People furnishing a bedroom or a living room want one low piece that takes folded clothes, household linen and small things, with a top for lamps and books. We want a low dresser that also serves as a sideboard, with drawers and a hinged-door cupboard. Small things must be out of sight when it is shut.

It stands indoors against a wall, often under a window, on carpet or on an old floor that isn't flat. Homes with small children will buy it, and many of those buyers never fix furniture to the wall. It must therefore stay upright by itself, and also come with the means to anchor it to wall studs. Two people should be able to carry it.

| Need | Target or limit |
|---|---|
| Yearly volume | 3,000 |
| Works cost | $450 at most |
| Space, with handles and wall fixings | 1,750 wide, 600 deep from the wall, 1,050 mm high at most |
| Empty mass | 90 kg at most |
| Clothes | 100 litres of drawer or more; 20 kg in each large drawer |
| Travel of every drawer | 225 mm or more |
| Linen | Two levels, each 200 mm clear or more; 12 kg on the upper, sagging under 1 mm |
| Small things | 5 kg |
| Load on the top | 40 kg |
| Stability, after ASTM F2057 | Empty, unanchored, all open, rear raised 11 mm: upright with 267 N on any drawer, or on the door 76 mm from its free edge |
| Wall studs | 406 mm apart |
| Handles | 20 mm of finger room or more; withstand a 120 N tug |
| Pull that opens the shut door | 20 to 50 N |
| Floor | Up to 5 mm high or low between the dresser's ends |

---

### A child on the door sets the proportions

The hardest load is not clothes but 267 N near the free edge of an open door. The case tips about the front edge of its front feet, so what counts is how far the child hangs ahead of that line.

The simplest front has two equal halves, drawers in one and a cupboard in the other. At 1,549 mm overall that needs a door 759 wide. With the rear raised, the child hangs about 0.70 m out: 267 × 0.70 = 187 Nm. I estimate that the open case resists with about 155 Nm, so it falls. A 590 door brings the child in to 0.53 m, or 141 Nm. The cupboard is therefore the narrow bay, 558 inside, and the drawers get the rest.

### Three wide drawers, and one behind the door

Six half-width drawers would suit small clothes, but they need a second partition and three more pairs of slides, which the cost limit doesn't favour. Three wide boxes measure 827 × 331 × 141 inside, or 116 litres together.

Small things go in a shallow drawer at the top of the cupboard, hidden by the door. It has a finger notch, because a bar pull like those outside stands 36 mm out and at most 35 is free behind the shut door. Below it, one shelf leaves 302 mm under it and 229 above.

### Weight at the back, against the mass limit

A 6 mm back would be normal. I use 25 mm MDF: 1.50 × 0.7545 × 0.025 m at 750 kg/m³ is 21 kg, sitting 0.44 m behind the tipping line. The thin back would save 16 kg and lose 16 × 9.81 × 0.44 = 69 Nm, when the margin on the door is about 14.

The space allows a case some 80 mm deeper. That moves the centre of gravity back about 40 mm and gains 105 × 9.81 × 0.04 = 41 Nm. Even with its extra board it doesn't replace the heavy back, and every large panel costs more. I keep 457 deep and accept the mass.

Each foot's glide sits at the outer corner of its sole, 20 mm from both faces. Centred on the 75 mm sole it would be 17.5 further in, costing 105 × 9.81 × 0.0175 = 18 Nm, more than the margin.

### A long case on an uneven floor

Mitred plinth rails, 50 × 60 in acacia, carry the case. Between the feet the front rail spans 1.34 m; with 1,000 N spread along it, it would sag about 3 mm. A centre leg under a cross rail stops that. Its levelling foot screws 6 mm in and 11 out. The four corner feet bolt to 80 mm blocks with M8 bolts and tee nuts, because a machine thread in bare wood would strip.

The top is 18 mm MDF. With the rails beneath it, it would sag about 5 mm under 40 kg in the middle of the drawer bay. Wooden strips, 27 thick, bring that under 2 mm even if the layers were not glued, and make the edge 45 deep.

### Keeping the slides free

Bought ball slides take 12.7 to 13.2 mm between box and case, and I set 13. Plywood varies by a good part of that half millimetre. The bearers on the partition therefore sit in housings gauged from its cupboard face, so the sheet's thickness drops out. In this bay the bearers stand 1 to 3 mm proud of the posts, so the slides touch nothing else.

Full-extension slides would cost more and put a child on a drawer 88 mm further out, another 23 Nm. Three-quarter slides travel 262 mm, which is enough. A pair is rated at 45 kg, and I load it to three quarters of that, 34 kg. A drawer of about 7 kg with 20 kg of clothes makes 27.

### Letting the inner drawer past the door

The hinge pin lies outside the end panel, so the open door leaves the whole cupboard mouth free. One leaf is cranked round the panel's edge and the other nests in it, so the door needs no mortise. Long screws close to the pin keep the crank from bending.

A child at the door's free edge pulls the upper hinge forward with (267 × 0.596 + 6 × 9.81 × 0.30) / 0.516 = 343 N. The crank reaches 11 mm from pin to screws. On a hinge 51 tall, rated for 12 kg a pair, only 25 mm of its height is crank. Two countersunk holes, where it bends most, leave about 16.5 of that, and 343 × 11 / (16.5 × 2² / 6) = 343 MPa is well past the 235 or so at which mild steel yields. These hinges are 102 tall with 50 mm of crank and four such holes, which halves that to 172 MPa. Four long screws in each share 343 × 22/11 = 686 N, or 172 N apiece. Child and door together weigh on the pair like 30 kg at 600 mm from the pin; it is bought to a rating of 35.

The upper hinge lies at the inner drawer's height. A 48 mm spacer carries the drawer past it, and the drawer front is set back 33, behind the 28 mm leaf. The other side has a 22 mm spacer, because the catch stands 13 out from the stile.

Two 1.5 kg magnets hold the door. At the pull that is 2 × 1.5 × 9.81 × 574/516 = 33 N.

### Pulls in two lengths

A one-piece cast handle would need a large die for the drawers and another for the door. Instead, zinc ends and backplates serve both, joined by steel tube sawn to 306 or 232 mm. The bar's axis stands 28 out, leaving 23 for fingers. A 120 N tug in the middle of the longer pull gives 120 × 384/4 = 11,520 Nmm, or 154 MPa in the 10 × 1.5 tube, whose S355 steel yields at 355.

### Making 3,000 a year

- **Panels** are cut and drilled on a router. Ends, door and drawer fronts are veneered plywood with 3 mm acacia lippings; partition and shelf are painted plywood; floor, back and inner front are painted MDF. The top is bought faced with melamine, so it needs no spraying, and ABS bands cover its seam.
- **Rails, posts and bearers** are straight lengths, sawn and bored in jigs. Posts and bearers are cut 1 mm shorter than the gap they go in.
- **Feet** are sawn blocks with two flat tapers, milled in shaped jaws.
- **Drawer boxes** are 12 mm plywood with 6 mm bottoms, dovetailed and grooved lying flat. The tails are on the sides, so pulling the front cannot draw the joint apart.
- **Pull castings** need draft, even walls and one parting plane.

Slides, hinges, catches, shelf pins, glides, restraints and screws are bought.

### Order of assembly

1. Fit posts, bearers, spacers and outer slide rails to the partition and ends.
2. Dowel and glue the floor, partition, rails and ends together.
3. Build the plinth round its corner blocks and screw it on; add feet and centre leg.
4. Screw the built-up top on from below, then the back, which keeps the case square.
5. Fit shelf, catches, hinges, door and drawers.
6. At the buyer's wall, fit the lower brackets and draw the straps tight.

### Check against the brief

- **Space:** met; 1,551 wide over the hinge knuckles, 519 from the wall to the pulls, 940 high.
- **Mass:** missed; estimated at 105 to 110 kg. The back and plinth that keep it upright cause this. Question to the buyer: may it weigh that if it is carried without its drawers, at under 110 − 3 × 7 = 89 kg?
- **Cost:** not costed, so the $450 isn't shown to be met. Quotes for every part, for assembly, and for the interlock and the levellers or packing pieces described below, must settle it before release. The melamine top, three-quarter slides, shared pull castings and wooden ballast serve it.
- **Clothes:** met; 116 litres, and 27 kg on slides used to 34.
- **Travel:** met; 262 mm on all four drawers.
- **Linen:** met with the shelf on its middle pins; 302 and 229 mm clear. On the top pins only 165 is left above it. The 15 mm plywood, at 7 GPa, sags 5 × 118 × 554³ / (384 × 7,000 × 105,500) = 0.35 mm. Years of creep add about 0.8 of that, which makes 0.64.
- **Small things, 5 kg:** met; the inner drawer has the same slides, and with its own 3 kg or so puts 8 on them against 34.
- **Top, 40 kg:** met; under 2 mm of sag with the load midway between front and back, and about 4 with all of it at the front edge, where the top drawer's front has 7 mm of room. Both figures leave out the glue between the layers; with it the front edge sags under 2, so creep could triple that before the drawer rubs.
- **Stability:** missed with full drawers. Empty, as the brief has it, the case is to be tested: I estimate 75 Nm against 155 for a child on a drawer, and 141 against 155 on the door. Light timber lowers the 155 to 148. With 20 kg of clothes in each open wide drawer, 60 × 9.81 × 0.087 = 51 Nm more, a child on the door would tip the case. So would a child at the door's very edge, 161 Nm, with the drawers empty. Before release the three wide drawers must therefore get an interlock that lets only one out at a time, which the model doesn't have. Its lock has to be worked out for the 36 mm between the boxes and the rear rails, and must withstand a tug on a drawer that it holds shut. With that one full and the other two empty, light timber then leaves 148 + 2 × 7 × 9.81 × 0.262 − 20 × 9.81 × 0.087 = 167 Nm against the 161, so close that this too is to be tested. The hinges and their screws are to be tested with the same 267 N at the door's free edge.
- **Studs:** met; nine pilot holes, 101.5 apart, offer pairs at 406. The dresser moves at most 51 mm sideways to suit. Each 540 N strap would add about 250 Nm if its screws hold as much, which is to be tested; the straps should still be fitted.
- **Handles:** 23 mm of finger room, met. The tug is to be tested on the castings and screws; the tube has ample strength.
- **Door pull:** met by calculation; 33 N.
- **Floor:** met at the centre leg, which moves 6 mm in and 11 out against 5. The corner feet don't adjust, so on a floor that twists between the ends the case rocks. That stays open: they need levellers or packing pieces, which aren't in the model yet.

design.py (build123d, millimetres) builds the pieces and their assembly, and ends with product, the parts list, where each made piece names the folder of its shop programs. Its other words: bodies: what moves as one, the first standing still; joins: how the copies of a body hold; joints: a tree, each at 0 in the pose drawn; holds_by: the pair that keeps a setting, or hand, or load; stops: copies that meet at the end of a range; order: each copy with the way it comes from, and how far; show: about six seconds of the product at work; beside: lies by the product; in_place: wound, tied or threaded where it sits; carries: the load of its use; yearly: how many are made in a year; spec: the ratings, loads, sizes and flows of such a product. Part 1 of 2:

FILE: design.py
"""Door-and-drawer dresser: three wide drawers, and a cupboard with an inner drawer and a shelf."""
import math
from itertools import pairwise

from build123d import *


# Case. x = 0 is its middle, y = 0 its front edge.
WIDTH, DEPTH, HEIGHT = 1549, 457, 940
FOOT_H, PLINTH_H, TOP_H = 80, 60, 45
OVERHANG, LEDGE = 6, 21  # top and plinth stand out at the ends, and in front
PANEL = 18
BACK_T = 25  # the back is the counterweight, 21 kg, for a child on an open drawer or on the door
CUPBOARD_W, STILE_W = 558, 40
POST = 22  # section of posts, strip and cleats; thickness of drawer rails
BEARER_T, HOUSING = 25, 2  # bearers stand proud of the uprights, so that the slides touch nothing else
LIP = 3  # solid lipping on the plywood edges that show
RAIL_W = 45  # width of rails and bearers
TOP_RAIL_W = 60
STRIP_W, FRONT_STRIP_W, BAND = 80, 65, 1  # strips under the top, and the band that covers their seam
EASE, BAND_EASE = 1, 0.6  # broken edges; the other wooden edges are sanded, and drawn sharp
FIT = 0.5  # room at each end of a piece that is laid in between two others

CASE_Z = FOOT_H + PLINTH_H
CASE_H = HEIGHT - TOP_H - CASE_Z
CASE_D = DEPTH - LEDGE
INSIDE_X = WIDTH / 2 - OVERHANG - PANEL
INSIDE_D, INSIDE_H = CASE_D - BACK_T, CASE_H - 2 * PANEL
DECK_Z = CASE_Z + PANEL
CEILING_Z = DECK_Z + INSIDE_H
PARTITION_X = CUPBOARD_W - INSIDE_X
BAY_X, BAY_W = PARTITION_X + STILE_W, 2 * INSIDE_X - CUPBOARD_W - STILE_W - POST
SEAT_X = (PARTITION_X + PANEL - HOUSING + BEARER_T, INSIDE_X - BEARER_T)  # the faces that the wide drawers' slides lie on
BEARER_L, POST_H = INSIDE_D - 2 * (POST + FIT), INSIDE_H - 2 * FIT
MID_Y = DEPTH / 2 - LEDGE
STRIP_T, END_STRIP_L = TOP_H - PANEL, DEPTH - BAND - FRONT_STRIP_W - STRIP_W - 2 * FIT

# Base
PLINTH_T, BLOCK, BLOCK_H = 50, 80, 40  # thickness of the plinth rails, size of the corner blocks
CROSS_L = DEPTH - 2 * PLINTH_T
PLINTH_SCREW_IN = 38  # from the plinth's face
FOOT_TOP, FOOT_SOLE = 100, 75
GLIDE_D, GLIDE_H, GLIDE_AT = 38, 4, 20  # at the sole's outer corner, which the case would tip about
FOOT_L = FOOT_H - GLIDE_H
FOOT_BOLT_AT, FOOT_DOWEL_AT, FOOT_BORE_D, FOOT_BORE_H = 56, 85, 20, 38
LEG, LEG_H = 45, 55

# Fronts and door
FRONT_W, FRONT_H, FRONT_GAP = 928, 234, 21
FRONT_Z, FRONT_PITCH = CASE_Z + 4, FRONT_H + FRONT_GAP
FRONT_X = INSIDE_X + PANEL - 2  # outer edges of door and fronts
STAND_OFF = 2.5  # between the case and the backs of the fronts, and of the door at its hinges
DOOR_W, DOOR_H, DOOR_OPEN = 590, 2 * FRONT_PITCH + FRONT_H, 101
HINGE_Z, CATCH_Z = 258, 297  # above and below the door's middle

# Cupboard
RECESS = 33  # of the inner drawer
WIDE_SPACER = 48
INNER_RAIL_Z, INNER_RAIL_T, INNER_GAP = 704, 20, 2
INNER_Z = INNER_RAIL_Z + INNER_RAIL_T
INNER_W, INNER_H = CUPBOARD_W - WIDE_SPACER - POST, CEILING_Z - INNER_Z
INNER_X = WIDE_SPACER + INNER_W / 2 - INSIDE_X
INNER_BEARER_L = BEARER_L - RECESS
NOTCH_W, NOTCH_H, NOTCH_SLOPE, NOTCH_R = 180, 35, 30, 20
SHELF_Y, SHELF_Z, SHELF_T, SHELF_PLAY = 31, 460, 15, 2
SHELF_W, SHELF_D = CUPBOARD_W - 2 * SHELF_PLAY, INSIDE_D - SHELF_Y - LIP - SHELF_PLAY
SHELF_NOTCH_R, SOCKET_W, SOCKET_L = 10, 6, 11  # notch for the corner strip; sockets that keep the shelf on its pins
PIN_Y, PIN_PITCH = (72, 360), 64
CLEAT_Y = 12
CLEAT_L = INSIDE_D - POST - CLEAT_Y

# Drawer boxes
BOX_L, BOX_T, WIDE_BOX_H, INNER_BOX_H = 355, 12, 160, 96
WIDE_BOX_LIFT, INNER_BOX_LIFT = 32, 8  # above the front's lower edge, above the inner rail
BOTTOM_T, BOTTOM_Z, GROOVE_W, GROOVE_DEEP = 6, 13, 6.5, 5
TAIL_PITCH, TAIL_W, TAIL_L, TAIL_FLARE, TAIL_T, TAIL_PLAY = 32, 14, 7.5, 14, 6.5, 0.1  # half-blind dovetails, cut with the boards flat
GAP_W = TAIL_PITCH - TAIL_W + 2 * (TAIL_L * math.tan(math.radians(TAIL_FLARE)) + TAIL_PLAY)  # between two tails, at the shoulder
RELIEF_D, RELIEF_AT = 4, (1.2, GAP_W / 2 - 1.5)  # the cutter runs into each corner of a gap

# Pulls
BAR_D, BAR_OUT, BAR_DROP = 10, 28, 30  # 23 of finger room
PULL_CENTRES, DOOR_PULL_CENTRES, DOOR_PULL_IN = 384, 310, 50
PULL_TIP, PULL_STEP, PULL_ELBOW = 23, 31, 8  # post to tip, post to step, step to the bar's end
PULL_POST_D, COLLAR_D, COLLAR_W = 9.5, 16, 5
CORE_W, CORE_UP = 4, 1.5  # groove that cores the bar out from behind, to above its axis
BAR_WALL, SPIGOT_D, SPIGOT_L = 1.5, 6.7, 12
PULL_THREAD, PULL_TAP_DRILL, PULL_TAP_L, PULL_DRILL_L, PULL_HOLE = 4, 3.3, 13, 18, 4.5  # M4
PLATE_L, PLATE_W, PLATE_T, BOSS_D, BOSS_H = 36, 22, 2.5, 18, 4
STEM_D, STEM_H, STEM_R = 10.5, 12, 0.5  # the foot of the post is cast on the plate
DRAFT = 2
POST_L = BAR_OUT - STEM_H

# Bought fittings
SLIDE_H, RUNNER_H, SLIDE_L, SLIDE_DEEP, STROKE = 45, 34.6, 350, 12.7, 262  # standard 1/2 in side-mounted slide
SLIDE_ROOM = 13  # the slide takes 12.7 to 13.2; its runner is drawn floated out to this
SLIDE_T, SLIDE_BALL, SLIDE_BALL_Z, SLIDE_HOLE, SLIDE_TAB = 1.2, 5, 6.8, 4.5, 7
SLIDE_CX, SLIDE_DX = (37, 165, 293), (35, 175, 315)  # screws of cabinet rail and drawer rail
HINGE_H, HINGE_WINDOW, HINGE_T, HINGE_LEAF, KNUCKLE_D, HINGE_PIN_D, HINGE_PLAY = 102, 52, 2, 28, 7.5, 3.5, 0.2  # tall, for a child on the door
HINGE_OUT, CRANK_SCREW_IN = 4, 7  # the pin lies outside the end panel; screws close to it keep the crank from bending
HINGE_CRANK, DOOR_EDGE = HINGE_OUT + PANEL, INSIDE_X + PANEL + HINGE_OUT - FRONT_X  # from the pin
DOOR_SHUT = -DOOR_OPEN - math.degrees(STAND_OFF / (DOOR_EDGE + DOOR_W - EASE))  # its free edge lands on the stile, which takes the slam
CATCH_L, CATCH_W, CATCH_H, CATCH_BLOCK, CATCH_EAR, CATCH_HX, CATCH_PROUD, CATCH_POLE = 46, 14, 13, 24, 3, 35, 0.8, 9
STRIKE_L, STRIKE_W, STRIKE_T, STRIKE_HX = 40, 12, 1.2, 31
STRIKE_SHIFT = 1  # away from the stile, which it has to pass
PIN_D, PIN_L, PIN_IN = 5, 16, 7.5  # standard 5 mm shelf pin
DOWEL_D, DOWEL_L, DOWEL_FACE, DOWEL_EDGE = 8, 30, 12, 20  # hole depths in a face and in an edge
BOLT_D, BOLT_PITCH, BOLT_L, BOLT_THREAD, BOLT_HOLE = 8, 1.25, 80, 35, 9  # M8
NUT_H, NUT_FLANGE, NUT_T, NUT_BARREL, NUT_HOLE = 15, 22, 1.5, 10.08, 10
LEVELLER_H, LEVELLER_STUD, LOCK_NUT_H = 13, 30, 4
WASHER_T, SPRING_WASHER_T = 1, 0.9
GLIDE_RECESS = 1.5  # of its screw's head
STUD_PITCH, STRAP_DROP = 406, 50  # 16 in wall studs; the wall's bracket sits lower, so the strap pulls as soon as the case's rear lifts
STRAP_W, STRAP_T, STRAP_R = 7.6, 1.6, 4
BRACKET_W, BRACKET_T, BRACKET_LEG, BRACKET_OUT, BRACKET_BAR, BRACKET_HOLE = 20, 2, 14, 13, 6, 5.2  # the strap's bar: from the seat, wide
SCREW_FORMS = {  # in diameters: radius of the tip, length of the point, radius and height of the head
    "WOOD": (0.04, 1.2, 1, 0), "TAPPING": (0.1, 0.8, 0.95, 0.83), "ISO7045": (0.38, 0.12, 1, 0.78),
}
SCREWS = {  # standard, diameter, length
    "Cleat screw": ("WOOD", 4, 35), "Bearer screw": ("WOOD", 4, 38), "Long screw": ("WOOD", 4, 60), "Top screw": ("WOOD", 4, 40),
    "Plinth screw": ("WOOD", 5, 75), "Front screw": ("WOOD", 4, 25), "Slide screw": ("WOOD", 4, 16),
    "Runner screw": ("WOOD", 4, 12), "Fitting screw": ("WOOD", 3, 16), "Crank screw": ("WOOD", 3, 30), "Back screw": ("WOOD", 3.5, 40),
    "Catch screw": ("TAPPING", 2.9, 16), "Strap screw": ("TAPPING", 4.2, 32), "Wall screw": ("TAPPING", 4.8, 50),
    "Pull screw": ("ISO7045", PULL_THREAD, 55), "Door pull screw": ("ISO7045", PULL_THREAD, 40),
}

RIGHT, LEFT, REAR, FRONT, UP, DOWN = (1, 0, 0), (-1, 0, 0), (0, 1, 0), (0, -1, 0), (0, 0, 1), (0, 0, -1)
LO, MID, HI = Align.MIN, Align.CENTER, Align.MAX
HALF_TURN, BOTH = Rot(0, 0, 180), (-1, 1)


def frame(origin, x_dir, z_dir):
    return Plane(origin, x_dir, z_dir).location


def seats(way, points, on=Location()):
    """Places for fasteners, with their z axes along way."""
    return [on * Plane(point, z_dir=way).location for point in points]


def rims(panels, across, turn=0):
    """Places for the lippings on two opposite edges of each panel."""
    return [panel * Rot(0, 0, turn + half) * Pos(0, -across / 2, 0) for panel in panels for half in (0, 180)]


def tail_heights(box_h):
    return [TAIL_PITCH * (k + 0.5) for k in range(box_h // TAIL_PITCH)]


# Where each copy stands
WIDE_BOX_W, INNER_BOX_W = SEAT_X[1] - SEAT_X[0] - 2 * SLIDE_ROOM, INNER_W - 2 * SLIDE_ROOM
LEVELS = [FRONT_Z + k * FRONT_PITCH for k in range(3)]
WIDE = [Pos(sum(SEAT_X) / 2, BOX_L / 2 - STAND_OFF, z + WIDE_BOX_LIFT) for z in LEVELS]
INNER = Pos(INNER_X, RECESS + PANEL + BOX_L / 2, INNER_Z + INNER_BOX_LIFT)
BOXES = [*[(box, WIDE_BOX_W, WIDE_BOX_H) for box in WIDE], (INNER, INNER_BOX_W, INNER_BOX_H)]
SLIDES = [box * frame((s * (w / 2 + SLIDE_ROOM), -SLIDE_L / 2, h / 2), FRONT, (-s, 0, 0)) for box, w, h in BOXES for s in BOTH]
SIDES = [box * turn * Pos(-w / 2, 0, 0) for box, w, h in BOXES for turn in (Location(), HALF_TURN)]
FRONTS = [frame((FRONT_X - FRONT_W / 2, -STAND_OFF, z + FRONT_H / 2), RIGHT, FRONT) for z in LEVELS]
CORNERS = [Pos(sx * WIDTH / 2, MID_Y + sy * DEPTH / 2, FOOT_H) * Rot(0, 0, 90 * k)
           for k, (sx, sy) in enumerate([(-1, -1), (1, -1), (1, 1), (-1, 1)])]
PIVOT = Pos(-INSIDE_X - HINGE_CRANK, -STAND_OFF / 2, FRONT_Z + DOOR_H / 2)
SWING = PIVOT * Rot(0, 0, -DOOR_OPEN)
DOOR = SWING * frame((DOOR_EDGE + DOOR_W / 2, -STAND_OFF / 2, 0), RIGHT, FRONT)
CATCHES = [frame((PARTITION_X, STRIKE_T, PIVOT.position.Z + s * CATCH_Z), UP, LEFT) for s in BOTH]
PULLS = [*[(front * Pos(0, BAR_DROP / 2, PANEL), PULL_CENTRES) for front in FRONTS],
         (DOOR * Pos(DOOR_W / 2 - DOOR_PULL_IN, 0, PANEL) * Rot(0, 0, -90), DOOR_PULL_CENTRES)]
PULL_POSTS = [pull * Pos(s * centres / 2, 0, 0) for pull, centres in PULLS for s in BOTH]
PULL_BARS = [pull * Pos(0, -BAR_DROP, BAR_OUT) for pull, centres in PULLS]
PIN_HOLES = [seats(way, [(x, y, SHELF_Z + PIN_D / 2 + k * PIN_PITCH) for k in (0, -1, 1) for y in PIN_Y])
             for way, x in ((RIGHT, -INSIDE_X), (LEFT, PARTITION_X))]
SLIDE_Z = [z + WIDE_BOX_LIFT + WIDE_BOX_H / 2 for z in LEVELS]
INNER_SLIDE_Z = INNER_Z + INNER_BOX_LIFT + INNER_BOX_H / 2
# Two tip restraints; of this row of pilot holes the buyer takes two that face wall studs
BRACKET_HOLES = [frame((k * STUD_PITCH / 4, CASE_D, HEIGHT - TOP_H + STRIP_T / 2), DOWN, REAR) for k in range(-4, 5)]
CASE_BRACKETS = BRACKET_HOLES[2::4]
WALL_BRACKETS = [bracket * Pos(2 * BRACKET_LEG + STRAP_DROP, 0, 2 * BRACKET_OUT) * Rot(0, 180, 0) for bracket in CASE_BRACKETS]

PLACES = {
    "Long plinth rail": [Pos(0, -LEDGE, FOOT_H), Pos(0, CASE_D, FOOT_H) * HALF_TURN],
    "End plinth rail": [Pos(s * WIDTH / 2, MID_Y, FOOT_H) * Rot(0, 0, s * 90) for s in BOTH],
    "Cross rail": [Pos(0, MID_Y, FOOT_H)],
    "Corner block": [corner * Pos(PLINTH_T, PLINTH_T, 0) for corner in CORNERS],
    "Foot": [corner * Pos(OVERHANG, OVERHANG, -FOOT_L) for corner in CORNERS],
    "Glide": [corner * Pos(OVERHANG + GLIDE_AT, OVERHANG + GLIDE_AT, -FOOT_L) for corner in CORNERS],
    "Centre leg": [Pos(0, MID_Y, FOOT_H - LEG_H)],
    "Floor": [Pos(0, 0, CASE_Z)],
    "Left end": [Pos(-INSIDE_X - PANEL, LIP, CASE_Z)],
    "Right end": [Pos(INSIDE_X, LIP, CASE_Z)],
    "Left end lipping": [Pos(-INSIDE_X - PANEL, 0, CASE_Z)],
    "Right end lipping": [Pos(INSIDE_X, 0, CASE_Z)],
    "Partition": [Pos(PARTITION_X, POST, DECK_Z)],
    "Stile": [Pos(PARTITION_X, 0, DECK_Z)],
    "Post": [*[Pos(INSIDE_X, y, DECK_Z + FIT) * HALF_TURN for y in (POST / 2, INSIDE_D - POST / 2)],
             Pos(PARTITION_X + PANEL, INSIDE_D - POST / 2, DECK_Z + FIT)],
    "Corner strip": [Pos(-INSIDE_X, INSIDE_D - POST / 2, DECK_Z + FIT)],
    "Cleat": [Pos(-INSIDE_X, CLEAT_Y + CLEAT_L / 2, DECK_Z)],
    "Bearer": [Pos(x, POST, z) * Rot(0, turn, 0) for z in SLIDE_Z for x, turn in ((SEAT_X[0] - BEARER_T, 0), (INSIDE_X, 180))],
    "Wide bearer": [Pos(-INSIDE_X, RECESS + POST, INNER_SLIDE_Z)],
    "Narrow bearer": [Pos(PARTITION_X, RECESS + POST, INNER_SLIDE_Z) * Rot(0, 180, 0)],
    "Wide spacer": [Pos(-INSIDE_X, RECESS + POST / 2, INNER_Z + INNER_H / 2)],
    "Narrow spacer": [Pos(PARTITION_X, RECESS + POST / 2, INNER_Z + INNER_H / 2) * HALF_TURN],
    "Drawer rail": [Pos(BAY_X, y, z - FRONT_GAP / 2) for y in (POST / 2, INSIDE_D - POST / 2) for z in LEVELS[1:]],
    "Inner rail": [Pos(-INSIDE_X, RECESS + RAIL_W / 2, INNER_RAIL_Z + INNER_RAIL_T / 2)],
    "Top rail": [Pos(0, y, CEILING_Z) for y in (0, INSIDE_D - TOP_RAIL_W)],
    "Top": [Pos(0, MID_Y + BAND / 2, HEIGHT - PANEL)],
    "Front top strip": [Pos(0, BAND - LEDGE, HEIGHT - TOP_H)],
    "Rear top strip": [Pos(0, CASE_D - STRIP_W, HEIGHT - TOP_H)],
    "End top strip": [Pos(s * (WIDTH / 2 - BAND - STRIP_W / 2), CASE_D - STRIP_W - FIT, HEIGHT - TOP_H) for s in BOTH],
    "Front band": [Pos(0, -LEDGE, HEIGHT - TOP_H)],
    "End band": [Pos(s * WIDTH / 2, MID_Y + BAND / 2, HEIGHT - TOP_H) * Rot(0, 0, s * 90) for s in BOTH],
    "Back": [Pos(0, INSIDE_D, CASE_Z)],
    "Shelf": [Pos(SHELF_PLAY - INSIDE_X, SHELF_Y + LIP, SHELF_Z)],
    "Shelf lipping": [Pos(SHELF_PLAY - INSIDE_X, SHELF_Y, SHELF_Z)],
    "Door": [DOOR],
    "Door lipping": rims([DOOR], DOOR_W, 90),
    "Door end lipping": rims([DOOR], DOOR_H),
    "Drawer front": FRONTS,
    "Front lipping": rims(FRONTS, FRONT_H),
    "Front end lipping": rims(FRONTS, FRONT_W, 90),
    "Drawer side": SIDES[:6],
    "Box front": [box * Pos(0, -BOX_L / 2, 0) for box in WIDE],
    "Box back": [box * HALF_TURN * Pos(0, -BOX_L / 2, 0) for box in WIDE],
    "Drawer bottom": [box * Pos(0, 0, BOTTOM_Z) for box in WIDE],
    "Stiffener": [box * Pos(0, 0, BOTTOM_Z) for box in WIDE],
    "Inner front": [frame((INNER_X, RECESS + PANEL, INNER_Z + INNER_H / 2), RIGHT, FRONT)],
    "Inner side": SIDES[6:],
    "Inner box front": [INNER * Pos(0, -BOX_L / 2, 0)],
    "Inner box back": [INNER * HALF_TURN * Pos(0, -BOX_L / 2, 0)],
    "Inner bottom": [INNER * Pos(0, 0, BOTTOM_Z)],
    "Backplate": PULL_POSTS,
    "Left pull end": [post * Pos(0, 0, BAR_OUT) for post in PULL_POSTS[0::2]],
    "Right pull end": [post * Pos(0, 0, BAR_OUT) for post in PULL_POSTS[1::2]],
    "Pull bar": PULL_BARS[:3],
    "Door pull bar": PULL_BARS[3:],
    "Case leaf": [PIVOT * Pos(0, 0, s * HINGE_Z) for s in BOTH],
    "Door leaf": [SWING * Pos(0, 0, s * HINGE_Z) for s in BOTH],
    "Cabinet rail": SLIDES,
    "Runner": SLIDES,
    "Slide latch": SLIDES,
    "Catch": CATCHES,
    "Strike": [SWING * PIVOT.inverse() * Pos(-STRIKE_SHIFT, -STAND_OFF, 0) * catch for catch in CATCHES],
    "Strap bracket": [*CASE_BRACKETS, *WALL_BRACKETS],
    "Wall strap": [bracket * Pos(BRACKET_LEG + STRAP_DROP / 2, 0, BRACKET_OUT) for bracket in CASE_BRACKETS],
    "Wall screw": seats(RIGHT, [(s * STUD_PITCH / 2, CASE_D + BRACKET_OUT, SCREW_FORMS["TAPPING"][2] * SCREWS["Wall screw"][1]) for s in BOTH]),
    "Shelf pin": [seat for holes in PIN_HOLES for seat in holes[:2]],
    "Leveller": [Pos(0, MID_Y, LEVELLER_H)],
    "Lock nut": seats(DOWN, [(0, MID_Y, FOOT_H - LEG_H - NUT_T)]),
}
FOOT_BOLTS = [seats(DOWN, [(FOOT_BOLT_AT, FOOT_BOLT_AT, FOOT_BORE_H)], foot)[0] for foot in PLACES["Foot"]]
PLACES["Tee nut"] = [*[foot * Pos(FOOT_BOLT_AT, FOOT_BOLT_AT, FOOT_L + BLOCK_H) for foot in PLACES["Foot"]], *seats(DOWN, [(0, MID_Y, FOOT_H - LEG_H)])]


def at(copy):
    piece, number = copy.rsplit("-", 1)
    return PLACES[piece][int(number) - 1]


# Dowelled joints: the piece that is bored in its edge, the piece that is bored in its face, the dowels
DOWELLED = []
PAIR = (-RAIL_W / 4, RAIL_W / 4)
for end, way, x in (("Left end-1", RIGHT, -INSIDE_X), ("Right end-1", LEFT, INSIDE_X)):
    DOWELLED.append(("Floor-1", end, seats(way, [(x, y, PANEL / 2) for y in range(40, INSIDE_D, 116)], at("Floor-1"))))
    for rail in ("Top rail-1", "Top rail-2"):
        DOWELLED.append((rail, end, seats(way, [(x, TOP_RAIL_W / 2 + s * 16, PANEL / 2) for s in BOTH], at(rail))))
DOWELLED.append(("Partition-1", "Floor-1", seats(UP, [(PANEL / 2, y, 0) for y in range(45, INSIDE_D - POST, 160)], at("Partition-1"))))
for rail in ("Top rail-1", "Top rail-2"):
    DOWELLED.append(("Partition-1", rail, seats(DOWN, [(PARTITION_X + PANEL / 2, 42, 0)], at(rail))))
UPRIGHT_FIXINGS, STILE_DOWELS = (40, 400, 680), (150, 400, 520)  # clear of the housings, the catches and the inner rail's dowels
DOWELLED.append(("Partition-1", "Stile-1", seats(REAR, [(PANEL / 2, 0, z) for z in STILE_DOWELS], at("Partition-1"))))

for k, (left, right) in enumerate(2 * [("Stile-1", "Post-1")] + 2 * [("Post-3", "Post-2")], 1):
    for upright, way, x in ((left, RIGHT, 0), (right, LEFT, BAY_W)):
        DOWELLED.append((f"Drawer rail-{k}", upright, seats(way, [(x, 0, z) for z in PAIR], at(f"Drawer rail-{k}"))))
for wall, way, x in (("Left end-1", RIGHT, 0), ("Partition-1", LEFT, CUPBOARD_W)):
    DOWELLED.append(("Inner rail-1", wall, seats(way, [(x, y, 0) for y in PAIR], at("Inner rail-1"))))
BLOCK_DOWELS = (36, 64)

for k, rails in enumerate([("Long plinth rail-1", "End plinth rail-1"), ("End plinth rail-2", "Long plinth rail-1"),
                           ("Long plinth rail-2", "End plinth rail-2"), ("End plinth rail-1", "Long plinth rail-2")], 1):
    block, foot = f"Corner block-{k}", f"Foot-{k}"
    DOWELLED.append((block, rails[0], seats(REAR, [(x, 0, BLOCK_H / 2) for x in BLOCK_DOWELS], at(block))))
    DOWELLED.append((block, rails[1], seats(RIGHT, [(0, y, BLOCK_H / 2) for y in BLOCK_DOWELS], at(block))))
    DOWELLED.append((block, foot, seats(UP, [(FOOT_DOWEL_AT, FOOT_DOWEL_AT, FOOT_L)], at(foot))))
for rail in ("Long plinth rail-1", "Long plinth rail-2"):
    DOWELLED.append(("Cross rail-1", rail, seats(REAR, [(0, PLINTH_T, PLINTH_H / 2 + z) for z in PAIR], at(rail))))
DOWELLED.append(("Centre leg-1", "Cross rail-1", seats(DOWN, [(0, y, 0) for y in PAIR], at("Cross rail-1"))))

# Screwed joints: the screw, the piece under its head, the piece that it bites into, the screws
SCREWED = []


def screwed(screw, upper, lower, way, points):
    SCREWED.append((screw, upper, lower, seats(way, points, at(upper))))


for post, wall in (("Post-1", "Right end-1"), ("Post-2", "Right end-1"), ("Post-3", "Partition-1"), ("Corner strip-1", "Left end-1")):
    screwed("Cleat screw", post, wall, RIGHT, [(POST, 0, z) for z in UPRIGHT_FIXINGS])
screwed("Cleat screw", "Cleat-1", "Left end-1", RIGHT, [(POST, k * (CLEAT_L / 2 - 30), POST / 2) for k in (-1, 0, 1)])
BEARER_SCREWS = (70, 240)
for k, wall in enumerate(3 * ["Partition-1", "Right end-1"], 1):
    screwed("Bearer screw", f"Bearer-{k}", wall, RIGHT, [(BEARER_T, y, 0) for y in BEARER_SCREWS])
screwed("Cleat screw", "Narrow bearer-1", "Partition-1", RIGHT, [(POST, y, 0) for y in BEARER_SCREWS])
screwed("Long screw", "Wide bearer-1", "Left end-1", RIGHT, [(WIDE_SPACER, y, 0) for y in BEARER_SCREWS])
SPACER_SCREWS = (-45, 45)
screwed("Cleat screw", "Narrow spacer-1", "Partition-1", RIGHT, [(POST, 0, z) for z in SPACER_SCREWS])
screwed("Long screw", "Wide spacer-1", "Left end-1", RIGHT, [(WIDE_SPACER, 0, z) for z in SPACER_SCREWS])
for k, strip in enumerate(("Front top strip-1", "Rear top strip-1"), 1):
    screwed("Top screw", f"Top rail-{k}", strip, DOWN, [(x, 22, 0) for x in range(-640, 641, 320)])  # a driver passes the inner rail
for k, end in enumerate(("Left end-1", "Right end-1"), 1):
    screwed("Plinth screw", f"Long plinth rail-{k}", "Floor-1", DOWN, [(x, PLINTH_SCREW_IN, 0) for x in range(-600, 601, 400)])
    screwed("Plinth screw", f"End plinth rail-{k}", end, DOWN, [(s * 100, OVERHANG + PANEL / 2, 0) for s in BOTH])
for k in (1, 2, 3, 4):
    screwed("Fitting screw", f"Glide-{k}", f"Foot-{k}", DOWN, [(0, 0, GLIDE_RECESS - GLIDE_H)])
for k in (1, 2, 3):
    screwed("Front screw", f"Box front-{k}", f"Drawer front-{k}", REAR,
            [(s * (WIDE_BOX_W / 2 - 70), BOX_T, z) for s in BOTH for z in (45, WIDE_BOX_H - 30)])
screwed("Front screw", "Inner box front-1", "Inner front-1", REAR, [(k * (INNER_BOX_W / 2 - 70), BOX_T, 55) for k in (-1, 0, 1)])
SLIDE_HEAD = SLIDE_T + SCREWS["Slide screw"][1] - SLIDE_HOLE / 2  # the head's cone seats on the rim of the hole
SLIDE_BEARERS = [*[f"Bearer-{k}" for k in range(1, 7)], "Wide bearer-1", "Narrow bearer-1"]
SLIDE_SIDES = [*[f"Drawer side-{k}" for k in range(1, 7)], "Inner side-1", "Inner side-2"]
for k, (bearer, side) in enumerate(zip(SLIDE_BEARERS, SLIDE_SIDES), 1):
    screwed("Slide screw", f"Cabinet rail-{k}", bearer, UP, [(-x, 0, SLIDE_HEAD) for x in SLIDE_CX])
    screwed("Runner screw", f"Runner-{k}", side, DOWN, [(-x, 0, SLIDE_ROOM - SLIDE_HEAD) for x in SLIDE_DX])
CASE_LEAF_HOLES = [(HINGE_CRANK + HINGE_T, HINGE_LEAF - 9, s * 16) for s in BOTH]
CRANK_HOLES = [(HINGE_OUT + CRANK_SCREW_IN, STAND_OFF / 2 - HINGE_T, s * z) for s in BOTH for z in (32, 45)]  # above and below the window
DOOR_LEAF_HOLES = [(HINGE_LEAF - 7, HINGE_T - STAND_OFF / 2, z) for z in (-18, 0, 18)]
CATCH_Y = (CATCH_W + CATCH_PROUD) / 2
STRIKE_HOLES = [(s * STRIKE_HX / 2, 0, CATCH_H / 2) for s in BOTH]
for k in (1, 2):
    screwed("Fitting screw", f"Case leaf-{k}", "Left end-1", RIGHT, CASE_LEAF_HOLES)
    screwed("Crank screw", f"Case leaf-{k}", "Left end-1", FRONT, CRANK_HOLES)
    screwed("Fitting screw", f"Door leaf-{k}", "Door-1", REAR, DOOR_LEAF_HOLES)
    screwed("Fitting screw", f"Strike-{k}", "Door-1", REAR, STRIKE_HOLES)
    screwed("Catch screw", f"Catch-{k}", "Stile-1", UP, [(s * CATCH_HX / 2, CATCH_Y, CATCH_EAR) for s in BOTH])
    screwed("Strap screw", f"Strap bracket-{k}", "Rear top strip-1", UP, [(0, 0, BRACKET_T)])
for upright, x in (("Corner strip-1", POST / 2 - INSIDE_X), ("Partition-1", PARTITION_X + PANEL / 2), ("Post-2", INSIDE_X - POST / 2)):
    screwed("Back screw", "Back-1", upright, REAR, [(x, BACK_T, z) for z in range(170, 600, 140)])
for rail, z in (("Floor-1", PANEL / 2), ("Top rail-2", CASE_H - PANEL / 2)):
    screwed("Back screw", "Back-1", rail, REAR, [(x, BACK_T, z) for x in range(-675, 676, 270)])
PULL_SEATS = [post * Pos(0, 0, -wall) * Rot(180, 0, 0) for post, wall in zip(PULL_POSTS, 6 * [PANEL + BOX_T] + 2 * [PANEL])]


def bore(copy, places, d, depth):
    with Locations(*[at(copy).inverse() * place for place in places]):
        Cylinder(d / 2, depth, align=(MID, MID, HI), mode=Mode.SUBTRACT)


def pilot(screw):
    return round(0.7 * SCREWS[screw][1], 1)


def joint_holes(copy):
    """The dowel, clearance and pilot holes of all joints that this copy has."""
    for edge, face, places in DOWELLED:
        if copy == edge:
            bore(copy, [place * Rot(180, 0, 0) for place in places], DOWEL_D, DOWEL_EDGE)
        if copy == face:
            bore(copy, places, DOWEL_D, DOWEL_FACE)
    for screw, upper, lower, places in SCREWED:
        _, d, length = SCREWS[screw]
        if copy == upper:
            with Locations(*[at(copy).inverse() * place for place in places]):
                CounterSinkHole((d + 0.5) / 2, d, length, counter_sink_angle=90)
        if copy == lower:
            bore(copy, places, pilot(screw), length)


def board(copy, size, align):
    """A square-cut board or length with the holes of its joints."""
    with BuildPart() as piece:
        Box(*size, align=align)
        joint_holes(copy)
    return piece.part


def mitred(copy, length, thick, high):
    """One side of a frame: its outer edges are broken and its ends mitred."""
    with BuildPart() as rail:
        with BuildSketch(Plane.YZ) as section:
            Rectangle(thick, high, align=LO)
            chamfer(section.vertices().group_by(Axis.X)[0], EASE)
        extrude(amount=length / 2, both=True)
        with BuildSketch():
            Trapezoid(length, thick, 45, align=(MID, LO))
        extrude(amount=high, mode=Mode.INTERSECT)
        joint_holes(copy)
    return rail.part


# Base
def make_long_plinth_rail():
    return mitred("Long plinth rail-1", WIDTH, PLINTH_T, PLINTH_H)


def make_end_plinth_rail():
    return mitred("End plinth rail-1", DEPTH, PLINTH_T, PLINTH_H)


def make_cross_rail():  # carries the centre leg
    return board("Cross rail-1", (PLINTH_T, CROSS_L, PLINTH_H), (MID, MID, LO))


def make_corner_block():
    with BuildPart() as block:
        Box(BLOCK, BLOCK, BLOCK_H, align=LO)
        joint_holes("Corner block-1")
        bore("Corner block-1", [at("Tee nut-1")], NUT_HOLE, BLOCK_H)
    return block.part


def make_foot():
    with BuildPart() as foot:
        for plane, mode in ((Plane.XZ, Mode.ADD), (Plane.YZ, Mode.INTERSECT)):  # only the two inner faces taper
            with BuildSketch(plane):
                Polygon((EASE, 0), (FOOT_SOLE - EASE, 0), (FOOT_SOLE, EASE), (FOOT_TOP, FOOT_L), (0, FOOT_L), (0, EASE), align=None)
            extrude(amount=FOOT_TOP, both=True, mode=mode)
        with Locations(Location((FOOT_BOLT_AT, FOOT_BOLT_AT, 0), (180, 0, 0))):
            CounterBoreHole(BOLT_HOLE / 2, FOOT_BORE_D / 2, FOOT_BORE_H)
        joint_holes("Foot-1")
    return foot.part


def make_centre_leg():
    with BuildPart() as leg:
        Box(LEG, LEG, LEG_H, align=(MID, MID, LO))
        joint_holes("Centre leg-1")
        bore("Centre leg-1", [at("Tee nut-5")], NUT_HOLE, LEVELLER_STUD)
    return leg.part


# Case
def make_floor():
    return board("Floor-1", (2 * INSIDE_X, INSIDE_D, PANEL), (MID, LO, LO))


def cupboard_wall(copy, depth, height, pin_holes, housings=()):
    with BuildPart() as wall:
        Box(PANEL, depth, height, align=LO)
        for z in housings:
            with Locations((PANEL, 0, z - DECK_Z)):
                Box(HOUSING, depth, RAIL_W + FIT, align=(HI, LO, MID), mode=Mode.SUBTRACT)
        joint_holes(copy)
        bore(copy, pin_holes, PIN_D, PIN_IN + 2)
    return wall.part


def make_left_end():
    return cupboard_wall("Left end-1", CASE_D - LIP, CASE_H, PIN_HOLES[0])


def make_partition():  # dowels and housings are gauged from its cupboard face, so the sheet's thickness changes no slide's room
    return cupboard_wall("Partition-1", INSIDE_D - POST, INSIDE_H, PIN_HOLES[1], SLIDE_Z)


def make_right_end():
    return board("Right end-1", (PANEL, CASE_D - LIP, CASE_H), LO)


def make_right_end_lipping():
    return board("Right end lipping-1", (PANEL, LIP, CASE_H), LO)


def make_left_end_lipping():  # the hinges' crank screws pass through it
    with BuildPart() as lipping:
        add(make_right_end_lipping())
        bore("Left end lipping-1", PLACES["Crank screw"], SCREWS["Crank screw"][1] + 0.5, HINGE_T + LIP)
    return lipping.part


def make_stile():
    return board("Stile-1", (STILE_W, POST, INSIDE_H), LO)


def make_post():  # all three are bored alike; only the right rear one takes the back's screws
    return board("Post-2", (POST, POST, POST_H), (LO, MID, LO))


def make_corner_strip():
    return board("Corner strip-1", (POST, POST, POST_H), (LO, MID, LO))


def make_cleat():
    return board("Cleat-1", (POST, CLEAT_L, POST), (LO, MID, LO))


def make_bearer():
    return board("Bearer-1", (BEARER_T, BEARER_L, RAIL_W), (LO, LO, MID))


def make_wide_bearer():
    return board("Wide bearer-1", (WIDE_SPACER, INNER_BEARER_L, RAIL_W), (LO, LO, MID))


def make_narrow_bearer():
    return board("Narrow bearer-1", (POST, INNER_BEARER_L, RAIL_W), (LO, LO, MID))


def make_wide_spacer():  # keeps the inner drawer clear of the hinges
    return board("Wide spacer-1", (WIDE_SPACER, POST, INNER_H - 2 * FIT), (LO, MID, MID))


def make_narrow_spacer():  # keeps it clear of the catch
    return board("Narrow spacer-1", (POST, POST, INNER_H - 2 * FIT), (LO, MID, MID))


def make_drawer_rail():
    return board("Drawer rail-1", (BAY_W, POST, RAIL_W), (LO, MID, MID))


def make_inner_rail():
    return board("Inner rail-1", (CUPBOARD_W, RAIL_W, INNER_RAIL_T), (LO, MID, MID))


def make_top_rail():  # both are bored alike; only the rear one takes the back's screws
    return board("Top rail-2", (2 * INSIDE_X, TOP_RAIL_W, PANEL), (MID, LO, LO))


def make_back():  # stands on the plinth and keeps the case square
    return board("Back-1", (2 * (INSIDE_X - FIT), BACK_T, CASE_H - FIT), (MID, LO, LO))


def make_shelf():
    notch = POST + SHELF_PLAY
    with BuildPart() as shelf:
        with BuildSketch():
            Rectangle(SHELF_W, SHELF_D, align=LO)
            with Locations((0, SHELF_D)):
                RectangleRounded(2 * notch, 2 * notch, SHELF_NOTCH_R, mode=Mode.SUBTRACT)
        extrude(amount=SHELF_T)
        with BuildSketch():
            with Locations(*[(x, y - SHELF_Y - LIP) for x in (0, SHELF_W) for y in PIN_Y]):
                SlotOverall(2 * SOCKET_L, SOCKET_W)
        extrude(amount=PIN_D, mode=Mode.SUBTRACT)
    return shelf.part


def make_shelf_lipping():
    return board("Shelf lipping-1", (SHELF_W, LIP, SHELF_T), LO)


# Top
def make_top():
    return board("Top-1", (WIDTH - 2 * BAND, DEPTH - BAND, PANEL), (MID, MID, LO))


def make_front_top_strip():
    return board("Front top strip-1", (WIDTH - 2 * BAND, FRONT_STRIP_W, STRIP_T), (MID, LO, LO))


def make_rear_top_strip():
    with BuildPart() as strip:
        add(board("Rear top strip-1", (WIDTH - 2 * BAND, STRIP_W, STRIP_T), (MID, LO, LO)))
        bore("Rear top strip-1", BRACKET_HOLES, pilot("Strap screw"), SCREWS["Strap screw"][2] - BRACKET_T)
    return strip.part


def make_end_top_strip():
    return board("End top strip-1", (STRIP_W, END_STRIP_L, STRIP_T), (MID, HI, LO))


def edge_band(length):
    with BuildPart() as band:
        Box(length, BAND, TOP_H, align=(MID, LO, LO))
        chamfer(band.edges().filter_by(Axis.X).group_by(Axis.Y)[0], BAND_EASE)
    return band.part


def make_front_band():
    with BuildPart() as band:
        add(edge_band(WIDTH))
        with BuildSketch():
            Trapezoid(WIDTH, BAND, 45, rotation=180, align=(MID, HI))  # its bevelled ends break the top's corners
        extrude(amount=TOP_H, mode=Mode.INTERSECT)
    return band.part


def make_end_band():
    return edge_band(DEPTH - BAND)


# Door and fronts lie on their backs, with the show face up
def show_panel(copy, width, height, pull_screws):
    """The veneered core. Lippings are glued on all round and sanded flush with it."""
    with BuildPart() as panel:
        Box(width - 2 * LIP, height - 2 * LIP, PANEL, align=(MID, MID, LO))
        joint_holes(copy)
        bore(copy, pull_screws, PULL_HOLE, PANEL + BOX_T)
    return panel.part


def make_door():  # its outer face and its pull follow the drawers'
    return show_panel("Door-1", DOOR_W, DOOR_H, PULL_SEATS[6:])


def make_drawer_front():
    return show_panel("Drawer front-1", FRONT_W, FRONT_H, PULL_SEATS[:2])


def make_door_lipping():
    return mitred("Door lipping-1", DOOR_H, LIP, PANEL)


def make_door_end_lipping():
    return mitred("Door end lipping-1", DOOR_W, LIP, PANEL)


def make_front_lipping():
    return mitred("Front lipping-1", FRONT_W, LIP, PANEL)


def make_front_end_lipping():
    return mitred("Front end lipping-1", FRONT_H, LIP, PANEL)


def make_inner_front():
    width, height = INNER_W - 2 * INNER_GAP, INNER_H - 2 * INNER_GAP
    with BuildPart() as front:
        with BuildSketch() as outline:
            Rectangle(width, height)
            with Locations((0, height / 2)):
                Trapezoid(NOTCH_W, NOTCH_H, 90 - NOTCH_SLOPE, rotation=180, align=(MID, LO), mode=Mode.SUBTRACT)
            fillet(outline.vertices().group_by(Axis.Y)[1], NOTCH_R)
        extrude(amount=PANEL)
        chamfer(front.edges().group_by(Axis.Z)[-1], EASE)
        joint_holes("Inner front-1")
    return front.part


# Drawer boxes
def box_side(copy, height):
    shoulder = BOX_L / 2 - BOX_T
    with BuildPart() as side:
        Box(BOX_T, 2 * shoulder, height, align=(LO, MID, LO))
        Box(TAIL_T, 2 * (shoulder + TAIL_L), height, align=(LO, MID, LO))  # the shoulders cover the sockets' round ends
        with BuildSketch(Plane.YZ):
            with Locations(*[(shoulder, z) for z in range(0, height + 1, TAIL_PITCH)]):
                Trapezoid(GAP_W, TAIL_L, 90 - TAIL_FLARE, rotation=-90, align=(MID, LO))
                with Locations(*[(RELIEF_AT[0], s * RELIEF_AT[1]) for s in BOTH]):
                    Circle(RELIEF_D / 2)
            mirror(about=Plane.YZ)
        extrude(amount=BOX_T, mode=Mode.SUBTRACT)
        with Locations((BOX_T, 0, BOTTOM_Z)):
            Box(GROOVE_DEEP, BOX_L, GROOVE_W, align=(HI, MID, LO), mode=Mode.SUBTRACT)
        joint_holes(copy)
    return side.part


def box_end(copy, width, height, pull_screws=()):
    with BuildPart() as end:
        Box(width, BOX_T, height, align=(MID, LO, LO))
        with BuildSketch(Plane.XZ.offset(TAIL_L - BOX_T)):
            with Locations(*[(s * width / 2, z) for s in BOTH for z in tail_heights(height)]):
                SlotCenterToCenter(2 * TAIL_T, TAIL_W)
        extrude(amount=-TAIL_L, taper=TAIL_FLARE, mode=Mode.SUBTRACT)
        with Locations((0, BOX_T, BOTTOM_Z)):
            Box(width, GROOVE_DEEP, GROOVE_W, align=(MID, HI, LO), mode=Mode.SUBTRACT)
        joint_holes(copy)
        if pull_screws:
            bore(copy, pull_screws, PULL_HOLE, BOX_T)
    return end.part


def box_bottom(copy, width):
    inset = 2 * (BOX_T - GROOVE_DEEP + FIT)
    return board(copy, (width - inset, BOX_L - inset, BOTTOM_T), (MID, MID, LO))


def make_drawer_side():
    return box_side("Drawer side-1", WIDE_BOX_H)


def make_box_front():
    return box_end("Box front-1", WIDE_BOX_W, WIDE_BOX_H, PULL_SEATS[:2])


def make_box_back():
    return box_end("Box back-1", WIDE_BOX_W, WIDE_BOX_H)


def make_drawer_bottom():
    return box_bottom("Drawer bottom-1", WIDE_BOX_W)


def make_stiffener():
    return board("Stiffener-1", (RAIL_W, BOX_L - 2 * BOX_T, BOX_T), (MID, MID, HI))


def make_inner_side():
    return box_side("Inner side-1", INNER_BOX_H)

def make_inner_box_front():
    return box_end("Inner box front-1", INNER_BOX_W, INNER_BOX_H)


def make_inner_box_back():
    return box_end("Inner box back-1", INNER_BOX_W, INNER_BOX_H)


def make_inner_bottom():
    return box_bottom("Inner bottom-1", INNER_BOX_W)


# Pulls
def make_backplate():
    with BuildPart() as plate:
        with BuildSketch():
            RectangleRounded(PLATE_L, PLATE_W, 2)
        extrude(amount=PLATE_T, taper=2 * DRAFT)
        with Locations((0, 0, PLATE_T)):
            Cone(BOSS_D / 2, BOSS_D / 2 - 2, BOSS_H - PLATE_T, align=(MID, MID, LO))
        with BuildSketch():
            Circle(STEM_D / 2)
        extrude(amount=STEM_H, taper=DRAFT)
        fillet(plate.edges().filter_by_position(Axis.Z, BOSS_H, BOSS_H).sort_by(SortBy.LENGTH)[0], STEM_R)
        with BuildSketch():
            Circle(PULL_HOLE / 2)
        extrude(amount=STEM_H, taper=-DRAFT, mode=Mode.SUBTRACT)
    return plate.part


def left_pull_end_casting():
    """Parted at z = 0, through the bar's axis; the post points down."""
    r, bar_end = BAR_D / 2, PULL_STEP + PULL_ELBOW
    with BuildPart() as end:
        with BuildLine() as path:
            Polyline((0, 0), (PULL_STEP, 0), (PULL_STEP, -BAR_DROP), (bar_end, -BAR_DROP))
        with BuildSketch(Plane.YZ):
            Circle(r)
        sweep(path=path.line, transition=Transition.RIGHT)
        with BuildSketch() as head:  # the tip and the collar
            Polygon((0, 0), (r, 0), (r, r), (0.3 - PULL_TIP, r), (-PULL_TIP, 0), align=None)
            fillet(head.vertices().group_by(Axis.Y)[-1].sort_by(Axis.X)[0], 0.8)
            Trapezoid(COLLAR_W, COLLAR_D / 2, 90 - 2 * DRAFT, align=(MID, LO))
            fillet([root for root in head.vertices().group_by(Axis.Y)[-2] if abs(root.X) < COLLAR_W / 2], 0.5)
            fillet(head.vertices().group_by(Axis.Y)[-1], 1.5)
        revolve(axis=Axis.X)
        with BuildSketch():
            Circle(PULL_POST_D / 2)
        extrude(amount=-POST_L, taper=DRAFT / 2)
        with BuildSketch(Plane.XY.shift_origin((bar_end, -BAR_DROP, 0))):
            Polygon((0, 0), (SPIGOT_L, 0), (SPIGOT_L, SPIGOT_D / 2 - 1.2), (SPIGOT_L - 1.2, SPIGOT_D / 2), (0, SPIGOT_D / 2), align=None)
        revolve(axis=Axis((0, -BAR_DROP, 0), RIGHT))
        clear = (PULL_POST_D + CORE_W) / 2 + 0.5
        with BuildSketch(Plane.XY.offset(-r)):
            for start, stop in pairwise([(clear, 0), (PULL_STEP, 0), (PULL_STEP, -BAR_DROP), (bar_end - CORE_W, -BAR_DROP)]):
                SlotCenterPoint(((start[0] + stop[0]) / 2, (start[1] + stop[1]) / 2), stop, CORE_W)
            SlotCenterPoint(((r - PULL_TIP - clear) / 2, 0), (-clear, 0), CORE_W)
        extrude(amount=r + CORE_UP, taper=1.5 * DRAFT, mode=Mode.SUBTRACT)
        with BuildSketch(Plane.XY.offset(-POST_L)):
            Circle(PULL_TAP_DRILL / 2 - 0.1)
        extrude(amount=POST_L + CORE_UP, taper=DRAFT / 2, mode=Mode.SUBTRACT)  # cored into the collar, which would else be porous
        fillet([edge for face in end.faces().filter_by(Plane.XY).group_by(Axis.Z)[-1] for edge in face.edges()], 0.6)
    return end.part


def make_left_pull_end():
    with BuildPart() as end:
        add(left_pull_end_casting())
        with Locations(Location((0, 0, -POST_L), (180, 0, 0))):
            CounterBoreHole(PULL_TAP_DRILL / 2, PULL_THREAD / 2, PULL_TAP_L, PULL_DRILL_L)
    return end.part


def make_right_pull_end():
    return mirror(make_left_pull_end(), Plane.YZ)


def bar_length(centres):
    return centres - 2 * (PULL_STEP + PULL_ELBOW)


def pull_bar(centres):
    with BuildPart() as bar:
        with BuildSketch(Plane.YZ):
            Circle(BAR_D / 2)
            Circle(BAR_D / 2 - BAR_WALL, mode=Mode.SUBTRACT)
        extrude(amount=bar_length(centres) / 2, both=True)
    return bar.part


def make_pull_bar():
    return pull_bar(PULL_CENTRES)


def make_door_pull_bar():
    return pull_bar(DOOR_PULL_CENTRES)


# Bought fittings
def fitting_holes(way, points):
    d = SCREWS["Fitting screw"][1]
    with Locations(*seats(way, points)):
        CounterSinkHole(d / 2 + 0.2, d, HINGE_T, counter_sink_angle=90)


def make_case_leaf():
    """Cranked round the end panel's edge, with a window that the door leaf shuts into; it carries the pin."""
    edge = STAND_OFF / 2
    with BuildPart() as leaf:
        with BuildSketch():
            with Locations((0, edge - HINGE_T)):
                Rectangle(HINGE_CRANK + HINGE_T, HINGE_LEAF + HINGE_T, align=LO)
            with Locations((0, edge)):
                Rectangle(HINGE_CRANK, HINGE_LEAF, align=LO, mode=Mode.SUBTRACT)
            Circle(KNUCKLE_D / 2)
        extrude(amount=HINGE_H / 2, both=True)
        Box(2 * HINGE_LEAF, 16, HINGE_WINDOW, mode=Mode.SUBTRACT)
        Cylinder(HINGE_PIN_D / 2, HINGE_H + 3)
        fitting_holes(RIGHT, CASE_LEAF_HOLES)
        fitting_holes(FRONT, CRANK_HOLES)
    return leaf.part


def make_door_leaf():
    with BuildPart() as leaf:
        with BuildSketch():
            with Locations((0, -STAND_OFF / 2)):
                Rectangle(HINGE_LEAF, HINGE_T, align=LO)
            Circle(KNUCKLE_D / 2)
            Circle((HINGE_PIN_D + HINGE_PLAY) / 2, mode=Mode.SUBTRACT)
        extrude(amount=(HINGE_WINDOW - HINGE_PLAY) / 2, both=True)
        fitting_holes(REAR, DOOR_LEAF_HOLES)
    return leaf.part


def slide_channel(height, web, lip, turned, back):
    low = min(web, lip)
    with BuildPart() as rail:
        with BuildSketch(Plane.YZ.offset(back)):
            with Locations((0, low)):
                Rectangle(height, abs(lip - web), align=(MID, LO))
            with Locations((0, low + (SLIDE_T if web < lip else -SLIDE_T))):
                Rectangle(height - 2 * SLIDE_T - 2 * turned, abs(lip - web), align=(MID, LO), mode=Mode.SUBTRACT)
            with Locations((0, (web + lip) / 2)):
                Rectangle(height - 2 * SLIDE_T, abs(lip - web) - 2 * SLIDE_T, mode=Mode.SUBTRACT)  # the edges turn in over the balls
        extrude(amount=-back)
        fillet(rail.edges().filter_by(Axis.X).group_by(Axis.Z)[0 if web < lip else -1], SLIDE_T)
    return rail.part


def ball_rows(middle):
    return seats(RIGHT, [(-middle, s * (SLIDE_H + RUNNER_H - 2 * SLIDE_T) / 4, SLIDE_BALL_Z) for s in BOTH])


def make_cabinet_rail():
    with BuildPart() as rail:
        add(slide_channel(SLIDE_H, 0, SLIDE_DEEP - 0.8, 1.5, -SLIDE_L))
        with Locations(*ball_rows(SLIDE_L / 2)):
            Cylinder(SLIDE_BALL / 2, SLIDE_L, mode=Mode.SUBTRACT)  # the balls' tracks
        with Locations(*ball_rows(0.14 * SLIDE_L)):
            Cylinder(SLIDE_BALL / 2, SLIDE_L / 4)  # the rows of balls, drawn as bars
        with Locations((-SLIDE_L, 0, 0)):
            Box(SLIDE_T, RUNNER_H, SLIDE_DEEP - 2, align=(LO, MID, LO))  # the stop at the back
        Box(SLIDE_T, SLIDE_H / 3, SLIDE_TAB, align=(HI, MID, LO))  # the tab that stops the latch
        with Locations(*[(-x, 0, SLIDE_T) for x in SLIDE_CX]):
            Hole(SLIDE_HOLE / 2)
    return rail.part


def make_runner():
    with BuildPart() as rail:
        add(slide_channel(RUNNER_H, SLIDE_ROOM, 3.6, 0, SLIDE_T - SLIDE_L))
        with Locations(*ball_rows(SLIDE_L / 2)):
            Cylinder(SLIDE_BALL / 2 + 0.05, SLIDE_L, mode=Mode.SUBTRACT)
        with Locations(*[(-x, 0, SLIDE_ROOM) for x in SLIDE_DX]):
            Hole(SLIDE_HOLE / 2)
    return rail.part


def make_slide_latch():
    """Rides over the tab as the drawer goes in and meets it at full stroke; pressed flat, it lets the drawer out."""
    web, tip, thick = SLIDE_ROOM - SLIDE_T, -STROKE - SLIDE_T, 0.6
    line = [(tip - 42, web), (tip - 32, web), (tip, SLIDE_TAB - 2)]
    with BuildPart() as latch:
        with BuildSketch(Plane.XZ):
            Polygon(*[(x, z - thick) for x, z in line], *reversed(line), align=None)
        extrude(amount=5, both=True)
    return latch.part


def make_catch():  # its magnet floats a little and settles on the strike; drawn as one with the housing
    pole_t = 1.5
    with BuildPart() as housing:
        with Locations((0, CATCH_Y, 0)):
            Box(CATCH_L, CATCH_W - CATCH_PROUD, CATCH_EAR, align=(MID, MID, LO))
            fillet(housing.edges().filter_by(Axis.Z), 3)
            Box(CATCH_BLOCK, CATCH_W - CATCH_PROUD, CATCH_H, align=(MID, MID, LO))
        with BuildSketch():
            with Locations(*[(s * CATCH_HX / 2, CATCH_Y) for s in BOTH]):
                SlotOverall(6, 3.5, rotation=90)
        extrude(amount=CATCH_EAR, mode=Mode.SUBTRACT)
        with Locations(*[(0, 0, (CATCH_H + s * (CATCH_POLE - pole_t)) / 2) for s in BOTH]):
            Box(CATCH_BLOCK - 4, CATCH_PROUD, pole_t, align=(MID, LO, MID))  # the magnet's two steel poles
    return housing.part


def make_strike():
    with BuildPart() as strike:
        with BuildSketch(Plane.XZ):
            with Locations((0, CATCH_H / 2)):
                RectangleRounded(STRIKE_L, STRIKE_W, 4)
        extrude(amount=STRIKE_T)
        fitting_holes(REAR, STRIKE_HOLES)
    return strike.part


def make_shelf_pin():
    with BuildPart() as pin:
        with Locations((0, 0, -PIN_IN)):
            Cylinder(PIN_D / 2, PIN_L, align=(MID, MID, LO))
        chamfer(pin.edges().filter_by(GeomType.CIRCLE), 0.5)
        Cylinder(PIN_D / 2 + 1, 1.5, align=(MID, MID, LO))
    return pin.part


def make_dowel():  # its glue flutes are left out
    with BuildPart() as dowel:
        Cylinder(DOWEL_D / 2, DOWEL_L)
        chamfer(dowel.edges().filter_by(GeomType.CIRCLE), 1)
    return dowel.part


def make_tee_nut():
    with BuildPart() as nut:
        Cylinder(NUT_FLANGE / 2, NUT_T, align=(MID, MID, LO))
        Cylinder(NUT_BARREL / 2, NUT_H - NUT_T, align=(MID, MID, HI))  # its ribs, 10.8 across, bite into the wood; drawn plain
        Hole(BOLT_D / 2)
    return nut.part


def make_foot_bolt():
    head_d, head_h, shank_d, key, socket = 19, 3.3, 7.1, 5, 3.1
    with BuildPart() as bolt:
        Cylinder(head_d / 2, head_h, align=(MID, MID, LO))
        chamfer(bolt.edges().sort_by(Axis.Z)[-1], head_h / 2)
        Cylinder(shank_d / 2, BOLT_L - 1, align=(MID, MID, HI))
        with Locations((0, 0, -BOLT_L)):
            Cylinder(BOLT_D / 2, BOLT_THREAD, align=(MID, MID, LO))
        with BuildSketch(Plane.XY.offset(head_h)):
            RegularPolygon(key / 2, 6, major_radius=False)
        extrude(amount=-socket, mode=Mode.SUBTRACT)
    return bolt.part


def make_glide():
    d = SCREWS["Fitting screw"][1]
    with BuildPart() as glide:
        Cylinder(GLIDE_D / 2, GLIDE_H, align=(MID, MID, HI))
        chamfer(glide.edges().sort_by(Axis.Z)[0], 0.5)
        with Locations(*seats(DOWN, [(0, 0, -GLIDE_H)])):
            CounterSinkHole(d / 2 + 0.2, d + GLIDE_RECESS, counter_sink_angle=90)
    return glide.part


def make_leveller():  # a steel stud in a nylon base, drawn as one
    base_d, rim, flats = 30, 5, 14
    with BuildPart() as leveller:
        Cylinder(BOLT_D / 2, LEVELLER_STUD, align=(MID, MID, LO))
        with BuildSketch():
            RegularPolygon(flats / 2, 6, major_radius=False)
        extrude(amount=-LEVELLER_H)
        with Locations((0, 0, -LEVELLER_H)):
            Cylinder(base_d / 2, rim, align=(MID, MID, LO))
    return leveller.part
